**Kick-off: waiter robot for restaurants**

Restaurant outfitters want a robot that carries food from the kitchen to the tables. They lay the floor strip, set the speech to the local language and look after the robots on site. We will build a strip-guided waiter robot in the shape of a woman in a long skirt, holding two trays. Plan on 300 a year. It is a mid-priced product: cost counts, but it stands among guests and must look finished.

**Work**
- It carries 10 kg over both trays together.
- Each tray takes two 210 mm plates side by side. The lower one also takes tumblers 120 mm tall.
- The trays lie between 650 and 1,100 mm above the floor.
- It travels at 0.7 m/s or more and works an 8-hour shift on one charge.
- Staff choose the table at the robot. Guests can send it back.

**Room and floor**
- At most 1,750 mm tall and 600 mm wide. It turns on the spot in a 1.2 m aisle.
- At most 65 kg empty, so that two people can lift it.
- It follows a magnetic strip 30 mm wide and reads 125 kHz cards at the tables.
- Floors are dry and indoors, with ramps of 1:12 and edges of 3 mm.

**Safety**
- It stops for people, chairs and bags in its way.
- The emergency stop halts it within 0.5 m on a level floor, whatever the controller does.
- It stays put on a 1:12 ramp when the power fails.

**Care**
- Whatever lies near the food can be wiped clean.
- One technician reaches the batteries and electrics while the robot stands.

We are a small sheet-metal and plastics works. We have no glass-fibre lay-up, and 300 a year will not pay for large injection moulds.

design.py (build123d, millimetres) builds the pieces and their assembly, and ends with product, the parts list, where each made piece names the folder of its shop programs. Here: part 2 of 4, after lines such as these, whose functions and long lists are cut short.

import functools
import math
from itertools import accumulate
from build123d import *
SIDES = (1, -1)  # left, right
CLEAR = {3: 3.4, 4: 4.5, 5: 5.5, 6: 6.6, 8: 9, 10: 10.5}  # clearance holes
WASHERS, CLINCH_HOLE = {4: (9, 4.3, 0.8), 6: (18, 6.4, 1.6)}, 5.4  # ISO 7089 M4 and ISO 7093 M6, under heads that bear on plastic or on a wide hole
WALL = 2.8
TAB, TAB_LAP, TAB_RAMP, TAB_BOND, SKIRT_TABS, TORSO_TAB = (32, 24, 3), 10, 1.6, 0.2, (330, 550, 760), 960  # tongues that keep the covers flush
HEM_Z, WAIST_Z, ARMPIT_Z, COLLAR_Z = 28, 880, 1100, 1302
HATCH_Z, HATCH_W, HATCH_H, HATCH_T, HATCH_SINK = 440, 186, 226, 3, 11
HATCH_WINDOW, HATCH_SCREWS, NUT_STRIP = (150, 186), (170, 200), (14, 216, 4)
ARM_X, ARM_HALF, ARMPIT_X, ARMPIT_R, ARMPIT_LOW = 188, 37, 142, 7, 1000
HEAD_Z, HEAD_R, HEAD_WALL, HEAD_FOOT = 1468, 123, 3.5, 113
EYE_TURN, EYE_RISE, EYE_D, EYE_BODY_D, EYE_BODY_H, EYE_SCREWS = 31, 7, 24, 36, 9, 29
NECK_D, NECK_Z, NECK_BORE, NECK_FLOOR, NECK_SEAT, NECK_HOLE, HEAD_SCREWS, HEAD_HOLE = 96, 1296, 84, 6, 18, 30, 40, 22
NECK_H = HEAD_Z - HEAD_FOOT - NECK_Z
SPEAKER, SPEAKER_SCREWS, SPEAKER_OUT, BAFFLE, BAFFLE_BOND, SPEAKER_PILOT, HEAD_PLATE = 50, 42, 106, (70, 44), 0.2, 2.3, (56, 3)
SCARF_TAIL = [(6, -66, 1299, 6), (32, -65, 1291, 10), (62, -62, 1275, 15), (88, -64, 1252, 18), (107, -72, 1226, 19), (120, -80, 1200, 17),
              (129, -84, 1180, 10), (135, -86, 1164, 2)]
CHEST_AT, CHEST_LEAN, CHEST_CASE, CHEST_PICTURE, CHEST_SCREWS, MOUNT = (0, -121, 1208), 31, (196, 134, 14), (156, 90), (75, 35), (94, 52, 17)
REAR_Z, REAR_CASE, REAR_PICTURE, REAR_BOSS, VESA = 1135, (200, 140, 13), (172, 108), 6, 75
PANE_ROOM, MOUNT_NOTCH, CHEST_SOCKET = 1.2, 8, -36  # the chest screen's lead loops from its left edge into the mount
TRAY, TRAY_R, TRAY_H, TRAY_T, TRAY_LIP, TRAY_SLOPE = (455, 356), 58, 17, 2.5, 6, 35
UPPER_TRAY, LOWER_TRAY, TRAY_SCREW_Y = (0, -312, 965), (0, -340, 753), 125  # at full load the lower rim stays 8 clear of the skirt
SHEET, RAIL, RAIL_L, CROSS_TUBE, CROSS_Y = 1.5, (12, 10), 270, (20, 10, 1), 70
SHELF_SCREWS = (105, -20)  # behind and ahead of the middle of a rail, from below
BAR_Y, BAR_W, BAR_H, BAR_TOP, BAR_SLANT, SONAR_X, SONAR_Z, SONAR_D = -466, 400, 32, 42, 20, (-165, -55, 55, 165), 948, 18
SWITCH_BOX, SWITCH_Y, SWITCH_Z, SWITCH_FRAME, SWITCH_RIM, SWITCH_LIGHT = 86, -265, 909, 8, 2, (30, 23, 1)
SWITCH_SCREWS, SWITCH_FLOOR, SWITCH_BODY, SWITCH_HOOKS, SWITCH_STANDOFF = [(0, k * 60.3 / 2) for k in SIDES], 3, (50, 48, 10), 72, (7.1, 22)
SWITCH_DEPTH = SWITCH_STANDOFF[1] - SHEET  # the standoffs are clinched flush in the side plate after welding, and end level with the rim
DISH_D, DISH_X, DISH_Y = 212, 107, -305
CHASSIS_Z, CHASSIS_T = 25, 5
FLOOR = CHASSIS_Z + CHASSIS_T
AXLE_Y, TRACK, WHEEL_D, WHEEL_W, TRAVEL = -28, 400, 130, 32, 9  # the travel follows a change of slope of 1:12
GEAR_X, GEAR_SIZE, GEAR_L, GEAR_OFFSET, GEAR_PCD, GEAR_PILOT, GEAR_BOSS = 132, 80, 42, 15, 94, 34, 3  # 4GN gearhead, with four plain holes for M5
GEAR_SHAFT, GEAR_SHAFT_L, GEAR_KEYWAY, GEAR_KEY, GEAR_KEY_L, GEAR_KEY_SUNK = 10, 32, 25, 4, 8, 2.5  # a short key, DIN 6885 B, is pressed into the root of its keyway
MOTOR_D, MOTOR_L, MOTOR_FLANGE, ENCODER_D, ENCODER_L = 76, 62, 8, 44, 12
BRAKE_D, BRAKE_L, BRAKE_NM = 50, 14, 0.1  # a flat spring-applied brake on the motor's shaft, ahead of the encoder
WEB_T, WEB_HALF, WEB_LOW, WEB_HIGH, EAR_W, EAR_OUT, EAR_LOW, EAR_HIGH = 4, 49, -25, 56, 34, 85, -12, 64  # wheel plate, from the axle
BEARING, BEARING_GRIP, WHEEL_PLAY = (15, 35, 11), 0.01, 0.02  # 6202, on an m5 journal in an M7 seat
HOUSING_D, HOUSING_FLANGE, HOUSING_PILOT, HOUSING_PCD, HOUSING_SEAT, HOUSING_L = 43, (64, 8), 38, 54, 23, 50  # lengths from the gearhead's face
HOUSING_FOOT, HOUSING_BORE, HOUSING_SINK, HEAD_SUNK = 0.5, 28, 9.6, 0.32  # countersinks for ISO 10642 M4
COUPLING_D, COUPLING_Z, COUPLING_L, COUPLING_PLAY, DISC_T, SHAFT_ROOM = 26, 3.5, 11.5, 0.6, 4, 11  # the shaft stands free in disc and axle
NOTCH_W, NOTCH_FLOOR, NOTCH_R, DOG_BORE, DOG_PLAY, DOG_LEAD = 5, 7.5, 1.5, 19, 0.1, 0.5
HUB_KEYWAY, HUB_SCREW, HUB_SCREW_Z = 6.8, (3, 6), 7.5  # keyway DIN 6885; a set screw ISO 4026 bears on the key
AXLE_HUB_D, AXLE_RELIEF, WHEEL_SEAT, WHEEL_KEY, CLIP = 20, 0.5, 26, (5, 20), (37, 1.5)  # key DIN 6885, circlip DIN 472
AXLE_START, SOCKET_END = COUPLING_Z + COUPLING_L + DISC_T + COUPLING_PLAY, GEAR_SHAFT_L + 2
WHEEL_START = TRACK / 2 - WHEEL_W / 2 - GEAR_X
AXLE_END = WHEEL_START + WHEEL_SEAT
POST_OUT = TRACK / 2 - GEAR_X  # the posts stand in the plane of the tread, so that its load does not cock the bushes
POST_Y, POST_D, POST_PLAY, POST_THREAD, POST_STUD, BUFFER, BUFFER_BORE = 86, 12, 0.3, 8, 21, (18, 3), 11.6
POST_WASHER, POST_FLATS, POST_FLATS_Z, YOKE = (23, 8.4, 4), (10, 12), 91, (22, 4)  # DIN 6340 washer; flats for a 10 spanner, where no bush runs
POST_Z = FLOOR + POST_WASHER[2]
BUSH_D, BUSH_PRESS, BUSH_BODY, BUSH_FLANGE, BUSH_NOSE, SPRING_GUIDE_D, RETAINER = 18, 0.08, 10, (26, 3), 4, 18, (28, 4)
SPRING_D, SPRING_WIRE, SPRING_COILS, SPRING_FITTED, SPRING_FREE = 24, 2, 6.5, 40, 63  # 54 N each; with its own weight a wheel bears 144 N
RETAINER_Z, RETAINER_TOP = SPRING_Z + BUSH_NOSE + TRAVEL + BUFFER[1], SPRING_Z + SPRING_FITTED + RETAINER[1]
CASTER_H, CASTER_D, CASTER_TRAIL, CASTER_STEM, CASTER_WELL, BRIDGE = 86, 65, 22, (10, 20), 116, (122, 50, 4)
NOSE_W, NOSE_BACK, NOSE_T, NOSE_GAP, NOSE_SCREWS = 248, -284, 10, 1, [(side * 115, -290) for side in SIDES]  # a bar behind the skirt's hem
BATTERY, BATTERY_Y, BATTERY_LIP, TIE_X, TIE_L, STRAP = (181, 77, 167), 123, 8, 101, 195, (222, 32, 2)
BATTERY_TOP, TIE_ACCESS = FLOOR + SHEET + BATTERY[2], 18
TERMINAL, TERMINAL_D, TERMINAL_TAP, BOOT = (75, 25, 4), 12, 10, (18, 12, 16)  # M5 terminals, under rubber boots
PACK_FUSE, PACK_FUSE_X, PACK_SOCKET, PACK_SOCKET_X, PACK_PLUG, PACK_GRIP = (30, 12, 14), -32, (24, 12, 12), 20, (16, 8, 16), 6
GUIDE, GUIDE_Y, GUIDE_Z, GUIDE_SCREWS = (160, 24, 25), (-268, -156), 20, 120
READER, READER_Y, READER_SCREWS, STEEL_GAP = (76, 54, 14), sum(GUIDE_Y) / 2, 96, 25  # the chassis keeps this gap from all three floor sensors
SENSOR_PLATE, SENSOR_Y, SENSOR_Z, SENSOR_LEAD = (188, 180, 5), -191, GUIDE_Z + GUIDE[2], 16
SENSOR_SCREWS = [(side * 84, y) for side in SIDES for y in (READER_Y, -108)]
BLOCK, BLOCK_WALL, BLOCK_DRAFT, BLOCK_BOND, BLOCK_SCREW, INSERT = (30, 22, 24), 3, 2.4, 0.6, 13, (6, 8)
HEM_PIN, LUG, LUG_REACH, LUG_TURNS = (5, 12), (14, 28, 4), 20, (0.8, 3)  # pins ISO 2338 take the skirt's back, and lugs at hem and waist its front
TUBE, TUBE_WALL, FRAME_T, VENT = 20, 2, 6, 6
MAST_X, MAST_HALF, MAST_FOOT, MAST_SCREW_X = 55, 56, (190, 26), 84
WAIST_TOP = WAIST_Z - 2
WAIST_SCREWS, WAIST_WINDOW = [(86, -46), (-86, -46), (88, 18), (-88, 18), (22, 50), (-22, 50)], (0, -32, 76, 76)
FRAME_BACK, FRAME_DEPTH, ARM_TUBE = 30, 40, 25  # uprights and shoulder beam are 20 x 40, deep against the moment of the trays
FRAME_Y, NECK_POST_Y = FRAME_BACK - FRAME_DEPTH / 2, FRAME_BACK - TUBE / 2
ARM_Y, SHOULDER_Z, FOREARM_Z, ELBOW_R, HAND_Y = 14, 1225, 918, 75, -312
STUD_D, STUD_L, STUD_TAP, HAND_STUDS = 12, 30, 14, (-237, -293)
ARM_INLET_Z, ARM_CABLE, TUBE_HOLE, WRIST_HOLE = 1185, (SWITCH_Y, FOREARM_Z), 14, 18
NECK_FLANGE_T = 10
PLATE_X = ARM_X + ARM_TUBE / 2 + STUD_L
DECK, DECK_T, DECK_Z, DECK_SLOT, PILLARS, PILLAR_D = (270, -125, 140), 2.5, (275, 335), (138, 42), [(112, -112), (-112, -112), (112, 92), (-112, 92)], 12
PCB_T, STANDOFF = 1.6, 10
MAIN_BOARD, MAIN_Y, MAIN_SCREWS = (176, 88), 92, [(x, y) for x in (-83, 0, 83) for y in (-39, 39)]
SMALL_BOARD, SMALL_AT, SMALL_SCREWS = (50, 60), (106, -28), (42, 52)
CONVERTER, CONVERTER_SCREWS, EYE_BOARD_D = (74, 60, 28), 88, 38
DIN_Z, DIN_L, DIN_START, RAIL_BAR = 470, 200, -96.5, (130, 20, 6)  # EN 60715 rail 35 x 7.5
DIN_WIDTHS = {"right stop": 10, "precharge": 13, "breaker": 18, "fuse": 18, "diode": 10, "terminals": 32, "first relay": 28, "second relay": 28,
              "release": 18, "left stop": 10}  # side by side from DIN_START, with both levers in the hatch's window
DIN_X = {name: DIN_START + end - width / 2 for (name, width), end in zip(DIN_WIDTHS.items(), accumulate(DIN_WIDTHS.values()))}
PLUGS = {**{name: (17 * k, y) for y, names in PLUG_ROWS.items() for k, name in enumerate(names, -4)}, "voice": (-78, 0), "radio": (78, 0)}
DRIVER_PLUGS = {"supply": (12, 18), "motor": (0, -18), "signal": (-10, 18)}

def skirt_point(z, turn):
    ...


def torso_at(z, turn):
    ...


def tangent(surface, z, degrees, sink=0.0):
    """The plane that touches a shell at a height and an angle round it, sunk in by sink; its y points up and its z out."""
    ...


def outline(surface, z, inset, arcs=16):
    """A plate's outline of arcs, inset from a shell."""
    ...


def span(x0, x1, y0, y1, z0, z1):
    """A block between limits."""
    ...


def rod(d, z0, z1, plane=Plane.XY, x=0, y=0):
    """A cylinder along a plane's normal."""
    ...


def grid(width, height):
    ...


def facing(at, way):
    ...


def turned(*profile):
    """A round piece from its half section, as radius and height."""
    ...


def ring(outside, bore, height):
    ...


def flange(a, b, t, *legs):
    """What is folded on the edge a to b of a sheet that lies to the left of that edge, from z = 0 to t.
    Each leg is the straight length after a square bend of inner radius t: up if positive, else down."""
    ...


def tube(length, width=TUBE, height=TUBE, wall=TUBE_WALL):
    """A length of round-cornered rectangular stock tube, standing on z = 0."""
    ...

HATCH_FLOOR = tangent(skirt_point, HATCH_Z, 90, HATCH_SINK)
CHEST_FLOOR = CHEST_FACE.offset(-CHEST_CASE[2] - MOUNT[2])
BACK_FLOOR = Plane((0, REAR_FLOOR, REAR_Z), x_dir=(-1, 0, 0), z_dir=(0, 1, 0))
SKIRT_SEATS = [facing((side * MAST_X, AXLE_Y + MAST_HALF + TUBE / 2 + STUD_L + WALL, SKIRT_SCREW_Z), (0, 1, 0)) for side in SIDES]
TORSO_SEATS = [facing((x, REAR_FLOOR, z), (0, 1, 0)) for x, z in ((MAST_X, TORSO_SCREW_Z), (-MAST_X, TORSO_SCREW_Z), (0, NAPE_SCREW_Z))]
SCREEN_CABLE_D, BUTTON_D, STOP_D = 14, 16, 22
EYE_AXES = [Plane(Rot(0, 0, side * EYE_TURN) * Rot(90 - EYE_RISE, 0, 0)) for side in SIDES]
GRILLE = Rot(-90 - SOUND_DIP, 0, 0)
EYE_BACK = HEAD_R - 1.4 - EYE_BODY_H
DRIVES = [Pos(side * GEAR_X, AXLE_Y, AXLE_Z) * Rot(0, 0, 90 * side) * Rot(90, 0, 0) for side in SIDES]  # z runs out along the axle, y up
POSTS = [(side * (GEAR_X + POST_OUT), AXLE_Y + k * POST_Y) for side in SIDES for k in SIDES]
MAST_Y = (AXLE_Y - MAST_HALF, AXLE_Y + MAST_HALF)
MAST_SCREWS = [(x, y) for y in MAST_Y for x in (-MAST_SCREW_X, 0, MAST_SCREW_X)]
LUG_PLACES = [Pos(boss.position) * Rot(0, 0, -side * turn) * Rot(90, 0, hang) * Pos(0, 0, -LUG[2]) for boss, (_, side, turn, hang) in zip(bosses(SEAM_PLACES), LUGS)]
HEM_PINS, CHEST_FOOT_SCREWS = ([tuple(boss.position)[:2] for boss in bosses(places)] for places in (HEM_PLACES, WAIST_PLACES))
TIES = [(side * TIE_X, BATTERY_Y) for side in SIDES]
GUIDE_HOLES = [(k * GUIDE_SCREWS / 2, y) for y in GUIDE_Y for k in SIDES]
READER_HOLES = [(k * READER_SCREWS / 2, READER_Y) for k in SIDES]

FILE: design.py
def make_sensor_plate():
    """Spans the chassis' bay on four spacers; guide sensors and card reader hang under it. It is plastic, and leaves their fields alone."""
    with BuildPart() as part:
        with BuildSketch():
            RectangleRounded(*SENSOR_PLATE[:2], 8)
            # The holes over the spacers are wide, to set the sensors square to the axle
            for places, d in ((GUIDE_HOLES + READER_HOLES, CLEAR[4]), (SENSOR_SCREWS, CLEAR[5]), ([(0, y) for y in (*GUIDE_Y, READER_Y)], SENSOR_LEAD)):
                with Locations([(x, y - SENSOR_Y) for x, y in places]):
                    Circle(d / 2, mode=Mode.SUBTRACT)
        extrude(amount=SENSOR_PLATE[2])
    return part.part


# ================================================================ drive unit
GEAR_SCREWS = [(x, y + GEAR_OFFSET) for x, y in grid(GEAR_PCD / math.sqrt(2), GEAR_PCD / math.sqrt(2))]
HOUSING_SCREWS = [(HOUSING_PCD / 2 * math.cos(math.radians(a)), HOUSING_PCD / 2 * math.sin(math.radians(a))) for a in (30, 150, 210, 330)]
SEAT_END = HOUSING_SEAT + 2 * BEARING[2]
KEY_Z = WHEEL_START + WHEEL_W / 2 - 3
WHEEL_SCREW_DEPTH = 14


def make_wheel_plate():
    """A web for gearhead and bearing housing, with two ears at each end for the guide bushes."""
    t, low, high = WEB_T, EAR_LOW + 2 * WEB_T, EAR_HIGH - 2 * WEB_T
    with BuildPart() as part:
        with BuildSketch():
            with Locations((0, (low + high) / 2)):
                Rectangle(2 * POST_Y + EAR_W, high - low)
            with Locations((0, (WEB_LOW + WEB_HIGH) / 2)):
                RectangleRounded(2 * WEB_HALF, WEB_HIGH - WEB_LOW, 4)
            Circle(HOUSING_PILOT / 2 + 0.15, mode=Mode.SUBTRACT)
            with Locations(GEAR_SCREWS):
                Circle(CLEAR[5] / 2, mode=Mode.SUBTRACT)
        extrude(amount=t)
        with Locations([facing((*at, 0), (0, 0, -1)) for at in HOUSING_SCREWS]):
            CounterSinkHole(CLEAR[4] / 2, HOUSING_SINK / 2, depth=t, counter_sink_angle=90)
        for x in (POST_Y, -POST_Y):
            add([flange((x - EAR_W / 2, low), (x + EAR_W / 2, low), t, EAR_OUT - 2 * t), flange((x + EAR_W / 2, high), (x - EAR_W / 2, high), t, EAR_OUT - 2 * t)])
            add(rod(BUSH_D, EAR_LOW, EAR_HIGH, facing((x, 0, POST_OUT), (0, 1, 0))), mode=Mode.SUBTRACT)
    return part.part


def make_bearing_housing():
    """Its spigot passes the wheel plate and centres the gearhead by its boss."""
    pilot, seat, body, (flange_d, flange_t), groove = HOUSING_PILOT / 2, (BEARING[1] - BEARING_GRIP) / 2, HOUSING_D / 2, HOUSING_FLANGE, CLIP[0] / 2
    boss, foot = GEAR_PILOT / 2, HOUSING_FOOT
    with BuildPart() as part:
        add(turned((boss + 0.5, foot), (pilot - 0.5, foot), (pilot, foot + 0.5), (pilot, WEB_T), (flange_d / 2, WEB_T), (flange_d / 2, WEB_T + flange_t),
                   (body, WEB_T + flange_t), (body, HOUSING_L - 0.5), (body - 0.5, HOUSING_L), (seat + 0.5, HOUSING_L), (seat, HOUSING_L - 0.5),
                   (seat, SEAT_END + CLIP[1] + 0.1), (groove, SEAT_END + CLIP[1] + 0.1), (groove, SEAT_END), (seat, SEAT_END), (seat, HOUSING_SEAT),
                   (HOUSING_BORE / 2, HOUSING_SEAT), (HOUSING_BORE / 2, GEAR_BOSS + 1), (boss, GEAR_BOSS + 1), (boss, foot + 0.5)))
        add([rod(4, WEB_T, WEB_T + flange_t, Plane.XY, *at) for at in HOUSING_SCREWS], mode=Mode.SUBTRACT)
    return part.part


def dogs():
    """Two dogs of the coupling, which stand on z = 0 at both ends of the y axis."""
    inside, outside = DOG_BORE / 2, COUPLING_D / 2
    with BuildPart() as part:
        with BuildSketch(Plane.XZ) as section:
            Rectangle(NOTCH_W - DOG_PLAY, DISC_T, align=(Align.CENTER, Align.MIN))
            chamfer(section.vertices().group_by(Axis.Y)[-1], DOG_LEAD)
        extrude(amount=COUPLING_D, both=True)
        add(turned((inside, 0), (outside, 0), (outside, DISC_T), (inside + DOG_LEAD, DISC_T), (inside, DISC_T - DOG_LEAD)), mode=Mode.INTERSECT)
    return part.part


def make_coupling_hub():
    """Keyed on the gearhead's shaft; z = 0 is its back, which is set 0.5 off the gearhead's boss."""
    outside, bore = COUPLING_D / 2, GEAR_SHAFT / 2
    with BuildPart() as part:
        add(turned((bore + 0.5, 0), (outside - 0.5, 0), (outside, 0.5), (outside, COUPLING_L), (bore, COUPLING_L), (bore, 0.5)))
        with Locations((0, 0, COUPLING_L)):
            add(dogs())
        add(span(0, HUB_KEYWAY, -GEAR_KEY / 2, GEAR_KEY / 2, 0, COUPLING_L), mode=Mode.SUBTRACT)
        add(rod(HUB_SCREW[0], 0, COUPLING_D, facing((0, 0, HUB_SCREW_Z), (1, 0, 0))), mode=Mode.SUBTRACT)
    return part.part


def make_coupling_disc():
    """Slides one way on the hub's dogs and the other way on the axle's, so that only torque passes. It fits either way up, at any quarter turn."""
    with BuildPart() as part:
        with BuildSketch():
            Circle(COUPLING_D / 2)
            Circle(SHAFT_ROOM / 2, mode=Mode.SUBTRACT)
            with PolarLocations(NOTCH_FLOOR, 4):
                RectangleRounded(COUPLING_D / 2, NOTCH_W, NOTCH_R, align=(Align.MIN, Align.CENTER), mode=Mode.SUBTRACT)
        extrude(amount=DISC_T)
    return part.part


def make_axle():
    """The dogs on its flange take the coupling's disc, and its socket clears the gearhead's shaft; its journal takes both bearings and the keyed wheel."""
    hub, journal, nose, socket, (key_w, key_l) = AXLE_HUB_D / 2, (BEARING[0] + BEARING_GRIP) / 2, (BEARING[0] - WHEEL_PLAY) / 2, SHAFT_ROOM / 2, WHEEL_KEY
    rim, back = COUPLING_D / 2, HOUSING_SEAT - AXLE_RELIEF
    with BuildPart() as part:
        add(turned((socket + 0.5, AXLE_START), (rim, AXLE_START), (rim, back), (hub, back), (hub, HOUSING_SEAT), (journal, HOUSING_SEAT),
                   (journal, SEAT_END), (nose, SEAT_END + 1), (nose, AXLE_END - 0.5), (nose - 0.5, AXLE_END),
                   (3, AXLE_END), (3, AXLE_END - WHEEL_SCREW_DEPTH), (0, AXLE_END - WHEEL_SCREW_DEPTH),
                   (0, SOCKET_END), (socket, SOCKET_END), (socket, AXLE_START + 0.5)))
        with Locations(Pos(0, 0, AXLE_START) * Rot(180, 0, 0)):
            add(dogs())
        with BuildSketch(Plane.XZ.offset(3 - BEARING[0] / 2)):  # keyway, DIN 6885
            with Locations((0, KEY_Z)):
                SlotOverall(key_l, key_w, rotation=90)
        extrude(amount=-5, mode=Mode.SUBTRACT)
    return part.part


def make_wheel_spacer():
    return ring(AXLE_HUB_D, BEARING[0] + 0.2, WHEEL_START - SEAT_END)


POST_L, RETAINER_L = RETAINER_TOP - RETAINER[1] - POST_Z, RETAINER_TOP - RETAINER_Z


def make_guide_post():
    """Ground shaft stock, turned down to a threaded stud at each end, with two flats to hold it by while its nuts are tightened."""
    stud, guide, top, (across, high) = POST_THREAD / 2, POST_D / 2, POST_L + POST_STUD, POST_FLATS
    with BuildPart() as part:
        add(turned((0, -POST_STUD), (stud - 0.8, -POST_STUD), (stud, 0.8 - POST_STUD), (stud, 0), (guide - 0.5, 0), (guide, 0.5), (guide, POST_L - 0.5),
                   (guide - 0.5, POST_L), (stud, POST_L), (stud, top - 0.8), (stud - 0.8, top), (0, top)))
        with Locations([(0, k * (across + POST_D) / 2, POST_FLATS_Z - POST_Z) for k in SIDES]):
            Box(POST_D, POST_D, high, mode=Mode.SUBTRACT)
    return part.part


def make_post_yoke():
    """Ties the tops of a wheel's two posts. Its holes are wide, so that it is clamped at the pitch which the bushes give."""
    width, t = YOKE
    with BuildPart() as part:
        with BuildSketch():
            SlotCenterToCenter(2 * POST_Y, width, rotation=90)
            with GridLocations(0, 2 * POST_Y, 1, 2):
                Circle(CLEAR[POST_THREAD] / 2, mode=Mode.SUBTRACT)
        extrude(amount=t)
    return part.part


def make_guide_bush():
    """z = 0 is the face that bears on the ear; the nose centres the spring and meets the buffer."""
    bore, body, (flange_d, flange_t), guide = (POST_D + POST_PLAY) / 2, (BUSH_D + BUSH_PRESS) / 2, BUSH_FLANGE, SPRING_GUIDE_D / 2
    top = flange_t + BUSH_NOSE
    return turned((bore + 0.5, -BUSH_BODY), (body - 0.5, -BUSH_BODY), (body, 1 - BUSH_BODY), (body, 0), (flange_d / 2, 0), (flange_d / 2, flange_t),
                  (guide, flange_t), (guide, top - 0.5), (guide - 0.5, top), (bore + 0.5, top), (bore, top - 0.5), (bore, 0.5 - BUSH_BODY))


def make_spring_retainer():
    guide, bore, hole, (flange_d, flange_t) = SPRING_GUIDE_D / 2, POST_D / 2 + 0.15, 8.5 / 2, RETAINER
    seat = RETAINER_L - flange_t
    return turned((bore + 0.4, 0), (guide - 0.5, 0), (guide, 0.5), (guide, seat), (flange_d / 2, seat), (flange_d / 2, RETAINER_L), (hole, RETAINER_L),
                  (hole, seat), (bore, seat), (bore, 0.4))


def make_spring():
    return ring(SPRING_D, SPRING_D - 2 * SPRING_WIRE, SPRING_FITTED)


def make_buffer():
    return ring(BUFFER[0], BUFFER_BORE, BUFFER[1])


# ================================================================ mast, decks and shoulder frame
MAST_L = WAIST_TOP - 2 * FRAME_T - FLOOR
UPRIGHT_L = SHOULDER_Z - TUBE / 2 - WAIST_TOP - FRAME_T
NECK_FLANGE_Z = NECK_Z + NECK_SEAT - NECK_FLANGE_T
NECK_POST_L, BEAM_L = NECK_FLANGE_Z - SHOULDER_Z - TUBE / 2, 2 * ARM_X + ARM_TUBE + 8
PILLAR_L, PILLAR_TAP = (DECK_Z[0] - FLOOR, DECK_Z[1] - DECK_Z[0] - DECK_T), 16
SMALL_HOLES = [(side * SMALL_AT[0] + x, SMALL_AT[1] + y) for side in SIDES for x, y in grid(*SMALL_SCREWS)]
MAIN_HOLES = [(x, MAIN_Y + y) for x, y in MAIN_SCREWS]
CONVERTER_HOLES = [(side * CONVERTER_SCREWS / 2, MAIN_Y) for side in SIDES]
NECK_CABLE = (0, -16, 24)


def make_mast_post():
    return tube(MAST_L)


def make_rail_bar():
    with BuildPart() as part:
        with BuildSketch():
            RectangleRounded(*RAIL_BAR[:2], 3)
            with GridLocations(2 * MAST_X, 0, 2, 1):
                Circle(4 / 2, mode=Mode.SUBTRACT)
        extrude(amount=RAIL_BAR[2])
    return part.part


def make_mast_foot():
    with BuildPart() as part:
        with BuildSketch():
            RectangleRounded(*MAST_FOOT, 4)
            with GridLocations(MAST_SCREW_X, 0, 3, 1):
                Circle(6 / 2, mode=Mode.SUBTRACT)
            with GridLocations(2 * MAST_X, 0, 2, 1):  # vents of the posts
                Circle(VENT / 2 + 1, mode=Mode.SUBTRACT)
        extrude(amount=FRAME_T)
    return part.part


def waist_plate(screw_d, block_screw_d, vents):
    with BuildPart() as part:
        with BuildSketch():
            add(outline(torso_at, WAIST_TOP + FRAME_T, WALL + 1.5))
            with Locations(WAIST_WINDOW[:2]):
                RectangleRounded(*WAIST_WINDOW[2:], 12, mode=Mode.SUBTRACT)
            with Locations(WAIST_SCREWS):
                Circle(screw_d / 2, mode=Mode.SUBTRACT)
            with Locations(CHEST_FOOT_SCREWS):
                Circle(block_screw_d / 2, mode=Mode.SUBTRACT)
            with Locations(vents):
                Circle(VENT / 2 + 1, mode=Mode.SUBTRACT)
        extrude(amount=FRAME_T)
    return part.part


def make_waist_plate():
    return waist_plate(6, CLEAR[6], [(side * MAST_X, y) for side in SIDES for y in MAST_Y])


def make_shoulder_foot():
    """The chest's blocks stand on it, and their inserts bear on the rims of its holes."""
    return waist_plate(CLEAR[6], CLEAR[5], [(side * MAST_X, FRAME_Y) for side in SIDES])


def make_upright():
    return tube(UPRIGHT_L, TUBE, FRAME_DEPTH)


def make_shoulder_beam():
    return tube(BEAM_L, FRAME_DEPTH, TUBE)


def make_neck_post():
    return tube(NECK_POST_L)


TUBE_HOLES = [(y - ARM_Y, z - SHOULDER_Z + TUBE / 2) for y, z in ((ARM_Y, ARM_INLET_Z), ARM_CABLE)]


def make_arm_tube():
    """Down from the shoulder beam at the origin, and forward to the hand. The lead's holes go right through, so that it serves both arms."""
    drop, reach = SHOULDER_Z - TUBE / 2 - FOREARM_Z, ARM_Y - HAND_Y
    with BuildPart() as part:
        with BuildLine(Plane.YZ):
            FilletPolyline((0, 0), (0, -drop), (-reach, -drop), radius=ELBOW_R)
        with BuildSketch():
            RectangleRounded(ARM_TUBE, ARM_TUBE, TUBE_WALL + 0.5)
            RectangleRounded(ARM_TUBE - 2 * TUBE_WALL, ARM_TUBE - 2 * TUBE_WALL, 0.5, mode=Mode.SUBTRACT)
        sweep()
        add([rod(TUBE_HOLE, -ARM_TUBE, ARM_TUBE, facing((0, *at), (1, 0, 0))) for at in TUBE_HOLES], mode=Mode.SUBTRACT)
    return part.part


def make_stud():
    with BuildPart() as part:
        add(rod(STUD_D, 0, STUD_L))
        add(rod(6, STUD_L - STUD_TAP, STUD_L), mode=Mode.SUBTRACT)
    return part.part


def make_neck_flange():
    r = NECK_BORE / 2 - 0.2
    with BuildPart() as part:
        with BuildSketch():
            Circle(r)
            with Locations(NECK_CABLE[:2]):
                Circle(NECK_CABLE[2] / 2, mode=Mode.SUBTRACT)
            with Locations((0, NECK_POST_Y)):
                Circle(VENT / 2 + 2, mode=Mode.SUBTRACT)
        extrude(amount=NECK_FLANGE_T)
        add([rod(4, r - 10, r + 1, facing((0, 0, NECK_FLANGE_T / 2), (side, 0, 0))) for side in SIDES], mode=Mode.SUBTRACT)
    return part.part


def pillar(length):
    with BuildPart() as part:
        add(rod(PILLAR_D, 0, length))
        add([rod(6, 0, PILLAR_TAP), rod(6, length - PILLAR_TAP, length)], mode=Mode.SUBTRACT)
    return part.part


def make_lower_pillar():
    return pillar(PILLAR_L[0])


def make_upper_pillar():
    return pillar(PILLAR_L[1])


def make_deck():
    """Slides round the mast from behind. Both decks have the holes for boards and converter, and two for a socket spanner on the batteries' tie nuts."""
    width, front, back = DECK
    with BuildPart() as part:
        with BuildSketch() as plate:
            with Locations((0, (front + back) / 2)):
                Rectangle(width, back - front)
            with Locations((0, DECK_SLOT[1])):
                Rectangle(DECK_SLOT[0], back - front, align=(Align.CENTER, Align.MAX), mode=Mode.SUBTRACT)
            fillet(plate.vertices(), 4)
            for places, d in ((PILLARS, CLEAR[6]), (SMALL_HOLES + MAIN_HOLES, 4.2), (CONVERTER_HOLES, CLINCH_HOLE), (TIES, TIE_ACCESS)):
                with Locations(places):
                    Circle(d / 2, mode=Mode.SUBTRACT)
        extrude(amount=DECK_T)
    return part.part


def board(size, holes):
    with BuildPart() as part:
        with BuildSketch():
            Rectangle(*size) if isinstance(size, tuple) else Circle(size / 2)
            with Locations(holes):
                Circle(3.2 / 2, mode=Mode.SUBTRACT)
        extrude(amount=PCB_T)
    return part.part


def make_main_board():
    return board(MAIN_BOARD, MAIN_SCREWS)


def make_driver_board():
    return board(SMALL_BOARD, grid(*SMALL_SCREWS))


def make_eye_board():
    return board(EYE_BOARD_D, [(side * EYE_SCREWS / 2, 0) for side in SIDES])


# ================================================================ bought parts
@functools.cache
def make_screw(kind, d, length):
    """ISO 7380 button head, ISO 4762 cap head, pan-head tapping screw or ISO 10642 countersunk; the shank points to -z."""
    r, tip = d / 2, [(0, -length), (d / 2 - 0.4, -length), (d / 2, 0.4 - length)]
    if kind == "ISO7380":
        head, top = {3: 5.7, 4: 7.6, 5: 9.5, 6: 10.5}[d] / 2, 0.55 * d
        profile = [(r, 0), (head, 0), (head, 0.15 * top), (0.9 * head, 0.4 * top), (0.7 * head, 0.75 * top), (0.43 * head, top)]
    elif kind in ("ISO4762", "TAPPING"):
        head, top = {2.9: (5.5 / 2, 2.4), 5: (8.5 / 2, 5), 6: (10 / 2, 6)}[d]
        profile = [(r, 0), (head, 0), (head, 0.9 * top), (0.9 * head, top)]
    else:
        top = 0
        profile = [(r, -0.62 * d), (1.12 * d, 0)]
    with BuildPart() as part:
        add(turned(*tip, *profile, (0, top)))
        with BuildSketch(Plane.XY.offset(top)):
            RegularPolygon(0.34 * d, 6)
        extrude(amount=-0.35 * d, mode=Mode.SUBTRACT)
    return part.part


def make_set_screw(d, length):
    """ISO 4026; z = 0 is its top."""
    with BuildPart() as part:
        add(turned((0, -length), (d / 2 - 0.4, -length), (d / 2, 0.4 - length), (d / 2, 0), (0, 0)))
        with BuildSketch():
            RegularPolygon(d / 4, 6, major_radius=False)
        extrude(amount=-d / 2, mode=Mode.SUBTRACT)
    return part.part


def make_locknut(d):
    flats, height, top = {4: (7, 3.2, 5), 5: (8, 4.7, 6.2), 6: (10, 5.2, 7), 8: (13, 6.8, 9.2), 10: (16, 8.4, 11.4)}[d]
    with BuildPart() as part:
        with BuildSketch():
            RegularPolygon(flats / 2, 6, major_radius=False)
        extrude(amount=height)
        add(rod(0.87 * flats, height, top))
        add(rod(d, 0, top), mode=Mode.SUBTRACT)
    return part.part


def make_panel_nut(d):
    with BuildPart() as part:
        with BuildSketch():
            RegularPolygon(d / 2 + 2.5, 12)
            Circle(d / 2, mode=Mode.SUBTRACT)
        extrude(amount=4)
    return part.part


def make_insert():
    # Drawn at the size of its hole; the knurl is 0.4 larger and is melted in
    return turned((2.5, 0), (INSERT[0] / 2, 0), (INSERT[0] / 2, -INSERT[1]), (2.5, -INSERT[1]))


def make_clinch_nut():
    return turned((2, -0.9), (CLINCH_HOLE / 2, -0.9), (CLINCH_HOLE / 2, 0), (7.9 / 2, 0), (7.9 / 2, 2), (2, 2))


def bush(hole, bore, collar, length):
    return turned((bore / 2, -length), (hole / 2 - 0.4, -length), (hole / 2, 1 - length), (hole / 2, 0), (collar / 2, 0), (collar / 2, 1.2), (bore / 2, 1.2))


def make_hem_pin():
    r, length = HEM_PIN[0] / 2, HEM_PIN[1]
    return turned((0, 0), (r - 0.5, 0), (r, 0.5), (r, length - 0.5), (r - 0.5, length), (0, length))


def make_gearmotor():
    """Spur gearhead and flanged motor; z = 0 is the gearhead's face, and its shaft stands on the z axis."""
    with BuildPart() as part:
        with BuildSketch():
            with Locations((0, GEAR_OFFSET)):
                RectangleRounded(GEAR_SIZE, GEAR_SIZE, 5)
            with Locations(GEAR_SCREWS):
                Circle(CLEAR[5] / 2, mode=Mode.SUBTRACT)
        extrude(amount=-GEAR_L - MOTOR_FLANGE)
        add([rod(GEAR_PILOT - 0.04, 0, GEAR_BOSS), rod(MOTOR_D, -GEAR_L - MOTOR_L, -GEAR_L, y=GEAR_OFFSET)])
        add(rod(GEAR_SHAFT + 0.06, -20, GEAR_BOSS), mode=Mode.SUBTRACT)
    return part.part


def make_gearmotor_shaft():
    root, floor, half = GEAR_SHAFT_L - GEAR_KEYWAY, GEAR_SHAFT / 2 - GEAR_KEY_SUNK, GEAR_KEY / 2 - 0.01
    with BuildPart() as part:
        add(rod(GEAR_SHAFT - 0.02, -20, GEAR_SHAFT_L))
        add(span(-half, half, floor, GEAR_SHAFT, root, GEAR_SHAFT_L), mode=Mode.SUBTRACT)
        add(span(-half, half, floor, floor + GEAR_KEY, root, root + GEAR_KEY_L))
    return part.part


def make_holding_brake():
    return turned((0, 0), (BRAKE_D / 2, 0), (BRAKE_D / 2, 1 - BRAKE_L), (BRAKE_D / 2 - 1, -BRAKE_L), (0, -BRAKE_L))

def make_encoder():
    return turned((0, 0), (ENCODER_D / 2, 0), (ENCODER_D / 2, 2 - ENCODER_L), (ENCODER_D / 2 - 2, -ENCODER_L), (0, -ENCODER_L))


def make_wheel_hub():
    rim, bore = WHEEL_D / 2 - 12, BEARING[0] / 2
    with BuildPart() as part:
        add(turned((bore, 0), (16, 0), (18, 12), (rim - 6, 12), (rim - 4, 0), (rim, 0), (rim, WHEEL_W), (rim - 4, WHEEL_W), (rim - 6, WHEEL_W - 12),
                   (18, WHEEL_W - 12), (16, WHEEL_W), (bore, WHEEL_W)))
        add(span(-WHEEL_KEY[0] / 2, WHEEL_KEY[0] / 2, 0, bore + 2.3, 0, WHEEL_W), mode=Mode.SUBTRACT)
        with PolarLocations(31, 5):
            Hole(8)
    return part.part


def tyre(d, bore, width):
    with BuildPart() as part:
        add(ring(d, bore, width))
        fillet(part.edges().filter_by(GeomType.CIRCLE).group_by(SortBy.RADIUS)[-1], width / 6)
    return part.part


def make_wheel_key():
    with BuildPart() as part:
        with BuildSketch(Plane.XZ):
            SlotOverall(WHEEL_KEY[1], WHEEL_KEY[0], rotation=90)
        extrude(amount=-WHEEL_KEY[0])
    return part.part


def make_circlip():
    with BuildPart() as part:
        add(ring(CLIP[0], CLIP[0] - 6, CLIP[1]))
        add(span(-3, 3, 0, CLIP[0], 0, CLIP[1]), mode=Mode.SUBTRACT)
    return part.part


CASTER_AXLE = (CASTER_TRAIL, CASTER_D / 2 - CASTER_H)  # y and z from the stem's collar


def make_caster_stem():
    d, length = CASTER_STEM
    with BuildPart() as part:
        with BuildSketch():
            RegularPolygon(17 / 2, 6, major_radius=False)
        extrude(amount=-4)
        add([rod(d, -14, length), rod(40, -8, -4), rod(16, -16, -14)])
    return part.part


def make_caster_fork():
    y, z = CASTER_AXLE
    with BuildPart() as part:
        with BuildSketch(Plane.YZ):
            Polygon((-13, -12), (14, -12), (y + 8, z), (y + 4, z - 7), (y - 6, z - 7), align=None)
        extrude(amount=14, both=True)
        add(span(-11.5, 11.5, -20, 40, -14, -CASTER_H), mode=Mode.SUBTRACT)
        add([rod(40, -14, -8), rod(8, -14, 14, facing((0, y, z), (1, 0, 0)))])
        add(rod(10.1, -15, -7), mode=Mode.SUBTRACT)
    return part.part


TERMINALS, LEAD_Z = [(k * TERMINAL[0], -TERMINAL[1]) for k in SIDES], 6


def make_battery():
    top = BATTERY[2] + TERMINAL[2]
    with BuildPart() as part:
        with BuildSketch():
            RectangleRounded(*BATTERY[:2], 4)
        extrude(amount=BATTERY[2])
        add([rod(TERMINAL_D, BATTERY[2], top, Plane.XY, *at) for at in TERMINALS])
        add([rod(5, top - TERMINAL_TAP, top, Plane.XY, *at) for at in TERMINALS], mode=Mode.SUBTRACT)
    return part.part


def make_terminal_boot():
    """A cap that grips a terminal and covers its screw; the lead leaves by a sleeve toward -x."""
    (d, height, reach), sleeve = BOOT, facing((0, 0, LEAD_Z), (-1, 0, 0))
    with BuildPart() as part:
        add(rod(d, 0, height))
        fillet(part.edges().group_by(Axis.Z)[-1], 1.5)
        add(rod(8, 0, reach, sleeve))
        add([rod(TERMINAL_D - 0.4, 0, height - 2), rod(4, 0, reach, sleeve)], mode=Mode.SUBTRACT)
    return part.part


def moulding(size):
    """The plain housing of a fuse holder or a connector, standing on z = 0."""
    with BuildPart() as part:
        with BuildSketch():
            RectangleRounded(*size[:2], 2)
        extrude(amount=size[2])
    return part.part


def make_battery_plug(less=0.0):
    with BuildPart() as part:
        with BuildSketch() as face:
            Rectangle(PACK_PLUG[0] - less, PACK_PLUG[1] - less)
            chamfer(face.vertices().group_by(Axis.X)[-1], 2.5)  # its key
        extrude(amount=PACK_PLUG[2])
    return part.part


def make_battery_socket():
    with BuildPart() as part:
        add(moulding(PACK_SOCKET))
        add(Pos(0, 0, PACK_SOCKET[2] - PACK_GRIP) * make_battery_plug(0.06), mode=Mode.SUBTRACT)  # it grips the plug
    return part.part


def make_guide_sensor():
    with BuildPart() as part:
        Box(*GUIDE, align=(Align.CENTER, Align.CENTER, Align.MAX))
        add([rod(4, -9, 0, x=k * GUIDE_SCREWS / 2) for k in SIDES], mode=Mode.SUBTRACT)
    return part.part


EAR_T = 3


def eared_box(size, screws):
    """A potted unit with a screw ear at each end."""
    with BuildPart() as part:
        with BuildSketch():
            SlotCenterToCenter(screws, 14)
            with GridLocations(screws, 0, 2, 1):
                Circle(CLEAR[4] / 2, mode=Mode.SUBTRACT)
        extrude(amount=EAR_T)
        with BuildSketch():
            RectangleRounded(*size[:2], 4)
        extrude(amount=size[2])
    return part.part


def make_converter():
    with BuildPart() as part:
        add(eared_box(CONVERTER, CONVERTER_SCREWS))
        with Locations((0, 0, CONVERTER[2])), GridLocations(8, 0, 8, 1):  # cooling ribs
            Box(4, CONVERTER[1], 12, mode=Mode.SUBTRACT)
    return part.part


def make_module():
    with BuildPart() as part:
        add(make_driver_board())
        add([span(-12, 12, -20, 4, PCB_T, PCB_T + 4), span(-14, 14, 13, 19, PCB_T, PCB_T + 7)])
    return part.part


def make_din_rail():
    with BuildPart() as part:
        with BuildSketch(Plane.YZ):
            half = [(13.5, 0), (13.5, 6.5), (17.5, 6.5), (17.5, 7.5), (12.5, 7.5), (12.5, 1)]
            Polygon(*half, *((-y, z) for y, z in reversed(half)), align=None)
        extrude(amount=DIN_L / 2, both=True)
        with GridLocations(2 * MAST_X, 0, 2, 1):
            Hole(CLEAR[4] / 2)
    return part.part


DIN_HALF, DIN_SHOULDER = 40, 44


def din_part(name, nose, reach=DIN_HALF, shoulder=DIN_SHOULDER):
    """A housing that clips over the rail's flanges."""
    with BuildPart() as part:
        with BuildSketch(Plane.YZ):
            half = [(17.5, 7.5), (17.5, 6.5), (16.9, 6.5), (18, 4), (reach, 4), (reach, shoulder), (22, shoulder), (22, nose)]
            Polygon(*half, *((-y, z) for y, z in reversed(half)), align=None)
        extrude(amount=DIN_WIDTHS[name] / 2, both=True)
        if name in ("breaker", "release"):  # its lever
            add(span(-5, 5, 2, 10, nose, nose + 7))
    return part.part


def make_sonar():
    body = SONAR_D / 2
    return turned((0, -18), (body, -18), (body, 0), (11, 0), (11, 3), (10, 4), (7.5, 4), (7.5, 3), (0, 3))


def make_range_window():
    with BuildPart() as part:
        with BuildSketch():
            RectangleRounded(64, 22, 5)
        extrude(amount=12)
        fillet(part.edges().group_by(Axis.Z)[-1], 3)
        add(rod(SONAR_D, -18, 0))
    return part.part


def make_power_button():
    return turned((0, -26), (BUTTON_D / 2, -26), (BUTTON_D / 2, 0), (9.5, 0), (9, 2), (6, 2), (6, 3), (0, 3))


def make_charge_socket():
    return turned((0, -16), (BUTTON_D / 2, -16), (BUTTON_D / 2, 0), (10, 0), (10, 2), (8, 2), (8, 9), (0, 9))


def make_stop_button():
    return turned((0, -34), (STOP_D / 2, -34), (STOP_D / 2, 0), (14.5, 0), (14.5, 5), (9, 6), (9, 12), (17, 13), (17, 19), (13, 23), (0, 24))


def make_chest_screen():
    """z = 0 is its face."""
    width, height, depth = CHEST_CASE
    with BuildPart() as part:
        with BuildSketch():
            RectangleRounded(width, height, 8)
        extrude(amount=-depth)
        fillet(part.edges().group_by(Axis.Z)[0], 5)
        add([span(-CHEST_PICTURE[0] / 2, CHEST_PICTURE[0] / 2, 2 - CHEST_PICTURE[1] / 2, 2 + CHEST_PICTURE[1] / 2, -1.5, 0), rod(5, -1, 0, y=12 - height / 2),
             *(rod(4, -depth, 11 - depth, Plane.XY, *at) for at in grid(*CHEST_SCREWS))], mode=Mode.SUBTRACT)
    return part.part


def make_rear_screen():
    """z = 0 is the boss on its back, with the holes of VESA 75."""
    width, height, depth = REAR_CASE
    top = REAR_BOSS + depth
    with BuildPart() as part:
        for z, less in ((REAR_BOSS, 22), (top - 4, 0), (top, 0)):
            with BuildSketch(Plane.XY.offset(z)):
                RectangleRounded(width - less, height - less / 2, 6)
        loft(ruled=True)
        Box(VESA + 14, VESA + 14, REAR_BOSS, align=(Align.CENTER, Align.CENTER, Align.MIN))
        add([span(-REAR_PICTURE[0] / 2, REAR_PICTURE[0] / 2, -REAR_PICTURE[1] / 2, REAR_PICTURE[1] / 2, top - 1.5, top),
             *(rod(4, 0, 10, Plane.XY, *at) for at in grid(VESA, VESA))], mode=Mode.SUBTRACT)
    return part.part


def glass(size):
    x, y = (length / 2 - PANE_ROOM for length in size)
    return span(-x, x, -y, y, -1.5, -0.3)


SWITCH_SEAT, SWITCH_LIGHT_AT = SWITCH_FRAME - 2, Pos(0, 5, SWITCH_FRAME - SWITCH_LIGHT[2])


def make_touch_switch():
    """z = 0 is the back of its frame."""
    seat, hook = SWITCH_BOX / 2 - SWITCH_RIM, SWITCH_HOOKS / 2
    with BuildPart() as part:
        add(moulding((SWITCH_BOX, SWITCH_BOX, SWITCH_FRAME)))
        Box(*SWITCH_BODY, align=(Align.CENTER, Align.CENTER, Align.MAX))
        add([span(-half, half, -half, half, z, SWITCH_FRAME) for half, z in ((seat, SWITCH_SEAT), (seat - 2, SWITCH_FLOOR))], mode=Mode.SUBTRACT)
        add([span(k * (hook - 2), k * hook, -5, 5, 0, SWITCH_FLOOR) for k in SIDES], mode=Mode.SUBTRACT)
        add([rod(CLEAR[4], 0, SWITCH_FLOOR, Plane.XY, *at) for at in SWITCH_SCREWS], mode=Mode.SUBTRACT)
    return part.part


def make_switch_front():
    """Snaps into the frame by two hooks."""
    half, hook = SWITCH_BOX / 2 - SWITCH_RIM - 0.1, SWITCH_HOOKS / 2
    with BuildPart() as part:
        with BuildSketch(Plane.XZ):
            Polygon((hook - 1, SWITCH_SEAT), (hook - 1, -1.5), (hook - 0.3, -1.5), (hook + 0.4, 0), (hook, 0), (hook, SWITCH_SEAT), align=None)
            mirror(about=Plane.YZ)
        extrude(amount=4, both=True)
        add(span(-half, half, -half, half, SWITCH_SEAT, SWITCH_FRAME))
        add(SWITCH_LIGHT_AT * ring(*SWITCH_LIGHT), mode=Mode.SUBTRACT)
    return part.part


def make_speaker():
    with BuildPart() as part:
        with BuildSketch():
            RectangleRounded(SPEAKER, SPEAKER, 4)
            with Locations(grid(SPEAKER_SCREWS, SPEAKER_SCREWS)):
                Circle(CLEAR[3] / 2, mode=Mode.SUBTRACT)
        extrude(amount=2)
        add(turned((0, 2), (23, 2), (14, 11), (16, 11), (16, 20), (0, 20)))
        add(turned((0, 0), (21, 0), (8, 7), (0, 5)), mode=Mode.SUBTRACT)
    return part.part


def make_scarf():
    """A band round the neck, a knot at the throat and two tails that lie on the chest."""
    r, low = NECK_D / 2, COLLAR_Z + 1
    path = [Vector(row[:3]) for row in SCARF_TAIL]
    with BuildPart() as tail:
        for k, row in enumerate(SCARF_TAIL):
            way = path[min(k + 1, len(path) - 1)] - path[max(k - 1, 0)]
            with BuildSketch(Plane(path[k], x_dir=way.cross(Vector(0.06 * k, -1, 0.45)), z_dir=way)):
                Ellipse(row[3], min(3, row[3] / 2))
        loft()
    with BuildPart() as part:
        add(turned((r, low), (r + 7, low), (r + 10, low + 6), (r + 7, low + 13), (r + 9, low + 20), (r + 6, low + 28), (r + 7, low + 35), (r + 3, low + 46), (r, low + 46)))
        split(bisect_by=Plane((0, 0, low + 29), z_dir=(0, -0.3, 1)), keep=Keep.BOTTOM)
        with Locations((0, -r - 17, low + 1)):
            Sphere(13, rotation=(0, 0, 90))
        add([tail.part, tail.part.mirror(Plane.YZ)])
    return part.part


def make_dish():
    r = DISH_D / 2
    return turned((0, 0), (r - 42, 0), (r - 26, 7), (r, 15), (r, 18), (r - 27, 10), (r - 43, 3), (0, 3))


def make_pancake():
    with BuildPart() as part:
        for z, length, width in ((0, 60, 52), (15, 88, 72), (40, 76, 56), (60, 44, 28), (67, 10, 6)):
            with BuildSketch(Plane.XY.offset(z)):
                Ellipse(length, width)
        loft(ruled=True)
    return part.part


# ================================================================ places
UP, DOWN, FRONT, BACK = (0, 0, 1), (0, 0, -1), (0, -1, 0), (0, 1, 0)
FLIP = Rot(180, 0, 0)
ALONG_X = Location(Plane((0, 0, 0), x_dir=(0, 1, 0), z_dir=(1, 0, 0)))
HEAD_AT = Pos(0, 0, HEAD_Z)
HEAD_FLOOR = Pos(0, 0, HEAD_Z - HEAD_FOOT + HEAD_WALL)
SPEAKER_RING = HEAD_AT * GRILLE * Pos(0, 0, SPEAKER_OUT)
EYES = [HEAD_AT * axis.offset(EYE_BACK).location for axis in EYE_AXES]
DIN_Y = MAST_Y[1] + TUBE / 2 + RAIL_BAR[2]
DIN_AT = Location(Plane((0, DIN_Y, DIN_Z), x_dir=(1, 0, 0), z_dir=BACK))
BOARD_Z = [z + STANDOFF for z in DECK_Z]
TRAYS = (UPPER_TRAY, LOWER_TRAY)
RAIL_Z = (UPPER_TRAY[2] - SHEET - RAIL[1] / 2, LOWER_TRAY[2] - RAIL[1] / 2)
SONAR_SEATS = [Plane((x, BAR_Y, SONAR_Z), x_dir=(1, 0, 0), z_dir=FRONT) for x in SONAR_X]
BATTERIES = [Pos(0, BATTERY_Y - k * BATTERY[1] / 2, FLOOR + SHEET) * Rot(0, 0, 90 - 90 * k) for k in SIDES]
LEAD_LINES = [battery * Pos(0, -TERMINAL[1], BATTERY[2]) for battery in BATTERIES]  # on each lid, from plus at -x to minus at +x
TERMINAL_PLACES = [line * Rot(0, 0, turn) * Pos(TERMINAL[0], 0) for line in LEAD_LINES for turn in (0, 180)]
PACK_PLUGS = [line * Pos(PACK_SOCKET_X, 0, PACK_SOCKET[2] - PACK_GRIP) for line in LEAD_LINES]
SENSOR_TOP = SENSOR_Z + SENSOR_PLATE[2]
COUPLING_HUBS = [drive * Pos(0, 0, COUPLING_Z) * Rot(0, 0, 90) for drive in DRIVES]
HUB_SCREW_AT = facing((GEAR_SHAFT / 2 - GEAR_KEY_SUNK + GEAR_KEY + HUB_SCREW[1], 0, HUB_SCREW_Z), (1, 0, 0)).location


def outward(side, x, y, z):
    """On the left or right side, with z pointing out and y up."""
    return Location(Plane((side * x, y, z), x_dir=(0, side, 0), z_dir=(side, 0, 0)))


SWITCH_BOXES = [outward(side, PLATE_X + SHEET, SWITCH_Y, SWITCH_Z) for side in SIDES]
SWITCHES = [box * Pos(0, 0, SWITCH_DEPTH) for box in SWITCH_BOXES]


def tab_place(surface, z, side):
    ahead = math.degrees(math.atan2((TAB[0] - TAB_LAP) / 2, surface(z, 0).X))
    return tangent(surface, z, side * (90 - ahead) - 90, WALL + TAB_BOND + TAB[2]).location * Rot(0, 0, 90 - 90 * side)


TAB_PLACES = [tab_place(surface, z, side) for surface, heights in ((skirt_point, SKIRT_TABS), (torso_at, [TORSO_TAB])) for z in heights for side in SIDES]

# Screws that clamp through a washer: the washer, the screw's size and length, and the seat of each.
WASHED = {
    "Cover screw": ("Large washer", 6, 12, [seat.location for seat in TORSO_SEATS + SKIRT_SEATS]),
    "Carrier screw": ("Large washer", 6, 16, [outward(side, PLATE_X + 2 * SHEET, y, FOREARM_Z) for side in SIDES for y in HAND_STUDS]),
    "Rear screen screw": ("Washer", 4, 12, [BACK_FLOOR.location * Pos(*at, -WALL) * FLIP for at in grid(VESA, VESA)]),
    "Chest screen screw": ("Washer", 4, 30, [CHEST_FLOOR.location * Pos(*at, -WALL) * FLIP for at in grid(*CHEST_SCREWS)]),
    "Head screw": ("Washer", 4, 16, [Pos(*at, NECK_Z + NECK_H - NECK_FLOOR) * FLIP for at in grid(HEAD_SCREWS, HEAD_SCREWS)]),
    "Guide screw": ("Washer", 4, 12, [Pos(*at, SENSOR_TOP) for at in GUIDE_HOLES]),
    "Reader screw": ("Washer", 4, 16, [Pos(*at, SENSOR_TOP) for at in READER_HOLES]),
    "Sensor plate screw": ("Washer", 4, 25, [Pos(*at, SENSOR_TOP) for at in SENSOR_SCREWS]),
    "Tray screw": ("Sealing washer", 4, 12, [Pos(tray) * Pos(*at, TRAY_T) for tray in TRAYS for at in grid(2 * ARM_X, 2 * TRAY_SCREW_Y)]),
}
# Screws by their job: size, and the place of each. Those of drive units, chassis, mast and carrier are set with thread-locking compound.
FASTENERS = {
    "Housing screw": (("ISO10642", 4, 12), [drive * Pos(*at, HEAD_SUNK) * FLIP for drive in DRIVES for at in HOUSING_SCREWS]),
    "Gearhead screw": (("ISO4762", 5, 65), [drive * Pos(*at, WEB_T) for drive in DRIVES for at in GEAR_SCREWS]),
    "Wheel screw": (("ISO4762", 6, 16), [drive * Pos(0, 0, WHEEL_START + WHEEL_W + 2) for drive in DRIVES]),
    "Base screw": (("ISO7380", 6, 16), [Pos(*at, CHASSIS_Z) * FLIP for at in MAST_SCREWS + PILLARS]),
    "Nose screw": (("ISO4762", 5, 16), [Pos(*at, FLOOR + NOSE_T) for at in NOSE_SCREWS]),
    "Deck screw": (("ISO7380", 6, 12), [Pos(*at, DECK_Z[1] + DECK_T) for at in PILLARS]),
    "Waist screw": (("ISO7380", 6, 12), [Pos(*at, WAIST_TOP + FRAME_T) for at in WAIST_SCREWS]),
    "Shelf screw": (("ISO7380", 5, 10), [Pos(side * ARM_X, LOWER_TRAY[1] + y, LOWER_TRAY[2] - RAIL[1] - SHEET) * FLIP for side in SIDES for y in SHELF_SCREWS]),
    "Skirt screw": (("ISO7380", 5, 12), [lug * FLIP for lug in LUG_PLACES]),
    "Torso screw": (("ISO7380", 5, 20), [Pos(*at, WAIST_TOP - FRAME_T) * FLIP for at in CHEST_FOOT_SCREWS]),
    "Terminal screw": (("ISO7380", 5, 8), [place * Pos(0, 0, TERMINAL[2]) for place in TERMINAL_PLACES]),
    "Converter screw": (("ISO7380", 4, 8), [Pos(*at, DECK_Z[0] + DECK_T + EAR_T) for at in CONVERTER_HOLES]),
    "Rail screw": (("ISO7380", 4, 6), [DIN_AT * Pos(k * MAST_X, 0, 1) for k in SIDES]),
    "Hatch screw": (("ISO7380", 4, 10), [HATCH_FLOOR.location * Pos(*at, HATCH_T) for at in grid(*HATCH_SCREWS)]),
    "Neck screw": (("ISO10642", 4, 12), [outward(side, NECK_D / 2 - HEAD_SUNK, 0, NECK_FLANGE_Z + NECK_FLANGE_T / 2) for side in SIDES]),
    "Board screw": (("ISO7380", 3, 6), [Pos(*at, z + PCB_T) for z, holes in zip(BOARD_Z, (SMALL_HOLES, SMALL_HOLES + MAIN_HOLES)) for at in holes]),
    "Eye screw": (("ISO7380", 3, 8), [eye * Pos(k * EYE_SCREWS / 2, 0, -PCB_T) * FLIP for eye in EYES for k in SIDES]),
    "Speaker screw": (("TAPPING", 2.9, 9.5), [SPEAKER_RING * FLIP * Pos(*at, 2) for at in grid(SPEAKER_SCREWS, SPEAKER_SCREWS)]),
    "Switch screw": (("ISO7380", 4, 10), [switch * Pos(*at, SWITCH_FLOOR) for switch in SWITCHES for at in SWITCH_SCREWS]),
    **{job: (("ISO7380", d, length), [seat * Pos(0, 0, WASHERS[d][2]) for seat in seats]) for job, (_, d, length, seats) in WASHED.items()},
}


def screws(job):
    size, places = FASTENERS[job]
    return [place * make_screw(*size) for place in places]


def washers(name):
    return [seat * ring(*WASHERS[d]) for washer, d, _, seats in WASHED.values() if washer == name for seat in seats]


def placed(piece, places):
    return [place * piece for place in places]


def on_drives(piece, z=0, y=0):
    return placed(piece, [drive * Pos(0, y, z) for drive in DRIVES])


def on_rail(piece, *names):
    return placed(piece, [DIN_AT * Pos(DIN_X[name], 0) for name in names])


def on_posts(piece, z):
    return placed(piece, [Pos(*at, z) for at in POSTS])


# ================================================================ harness
def cable(d, *corners, finish="black rubber", end="frame"):
    """A cable through its corners, each rounded to four and a half diameters where the legs allow; its last point lies on the body named by end."""
    points = [Vector(corner) for corner in corners]
    ways = [(b - a).normalized() for a, b in zip(points, points[1:])]
    through = [(points[0], ways[0])]
    for k in range(1, len(points) - 1):
        room = min((points[k + step] - points[k]).length * (0.9 if k + step in (0, len(points) - 1) else 0.47) for step in (-1, 1))
        reach = min(max(4.5 * d * math.tan(math.radians(ways[k - 1].get_angle(ways[k])) / 2), 2 * d), room)
        through += [(points[k] - ways[k - 1] * reach, ways[k - 1]), (points[k] + ways[k] * reach, ways[k])]
    rows = [["frame", at, way] for at, way in through] + [[end, points[-1], ways[-1]]]
    if end != "frame":  # the last bend hangs free, as slack for the suspension
        del rows[-3:-1]
    return {"d": d, "finish": finish, "through": [[body, [round(v, 2) for v in at], [round(v, 3) for v in way]] for body, at, way in rows]}


PLUG_H = 7


def plug(name, rise):
    """The corners that leave a plug of the main board upward."""
    x, y = PLUGS[name]
    return [(x, MAIN_Y + y, BOARD_Z[1] + PCB_T + PLUG_H), (x, MAIN_Y + y, rise)]


def driver_plug(side, name, rise):
    """The corners that come down on a plug of a motor driver."""
    x, y = side * SMALL_AT[0] + DRIVER_PLUGS[name][0], SMALL_AT[1] + DRIVER_PLUGS[name][1]
    return [(x, y, rise), (x, y, BOARD_Z[0] + PCB_T + PLUG_H)]


def terminal(name, dx, y, way, reach=20):
    """The corners that leave a part on the rail: way 1 at its top, -1 at its underside."""
    x, y = DIN_X[name] + dx, DIN_Y + y
    return [(x, y, DIN_Z + way * DIN_HALF), (x, y, DIN_Z + way * (DIN_HALF + reach))]


def tail(seat, depth, reach=25):
    """The corners that come to the back of a part in a panel."""
    return [seat.offset(-depth - reach).origin, seat.offset(-depth).origin]


def up_mast(name, top, y=-12):
    """From a rear plug, under the power rail and up inside the mast."""
    x = PLUGS[name][0] / 2
    return [*plug(name, 396), (x, 52, 396), (x, y, 396), (x, y, top)]


def down_mast(name, low, y):
    x = PLUGS[name][0] / 2
    return [*plug(name, 376), (x, y, 376), (x, y, low)]


def up_neck(x, y=-18):
    return [(x, y, 1270), (x, y, 1318), (x, -4, 1342), (x, -4, 1372)]


def battery_plug(n, pole, rise):
    """The corners that leave a pole of a battery's plug upward: plus is -1, minus 1."""
    at = (PACK_PLUGS[n] * Pos(pole * PACK_PLUG[0] / 4, 0, PACK_PLUG[2])).position
    return [at, (at.X, at.Y, rise)]
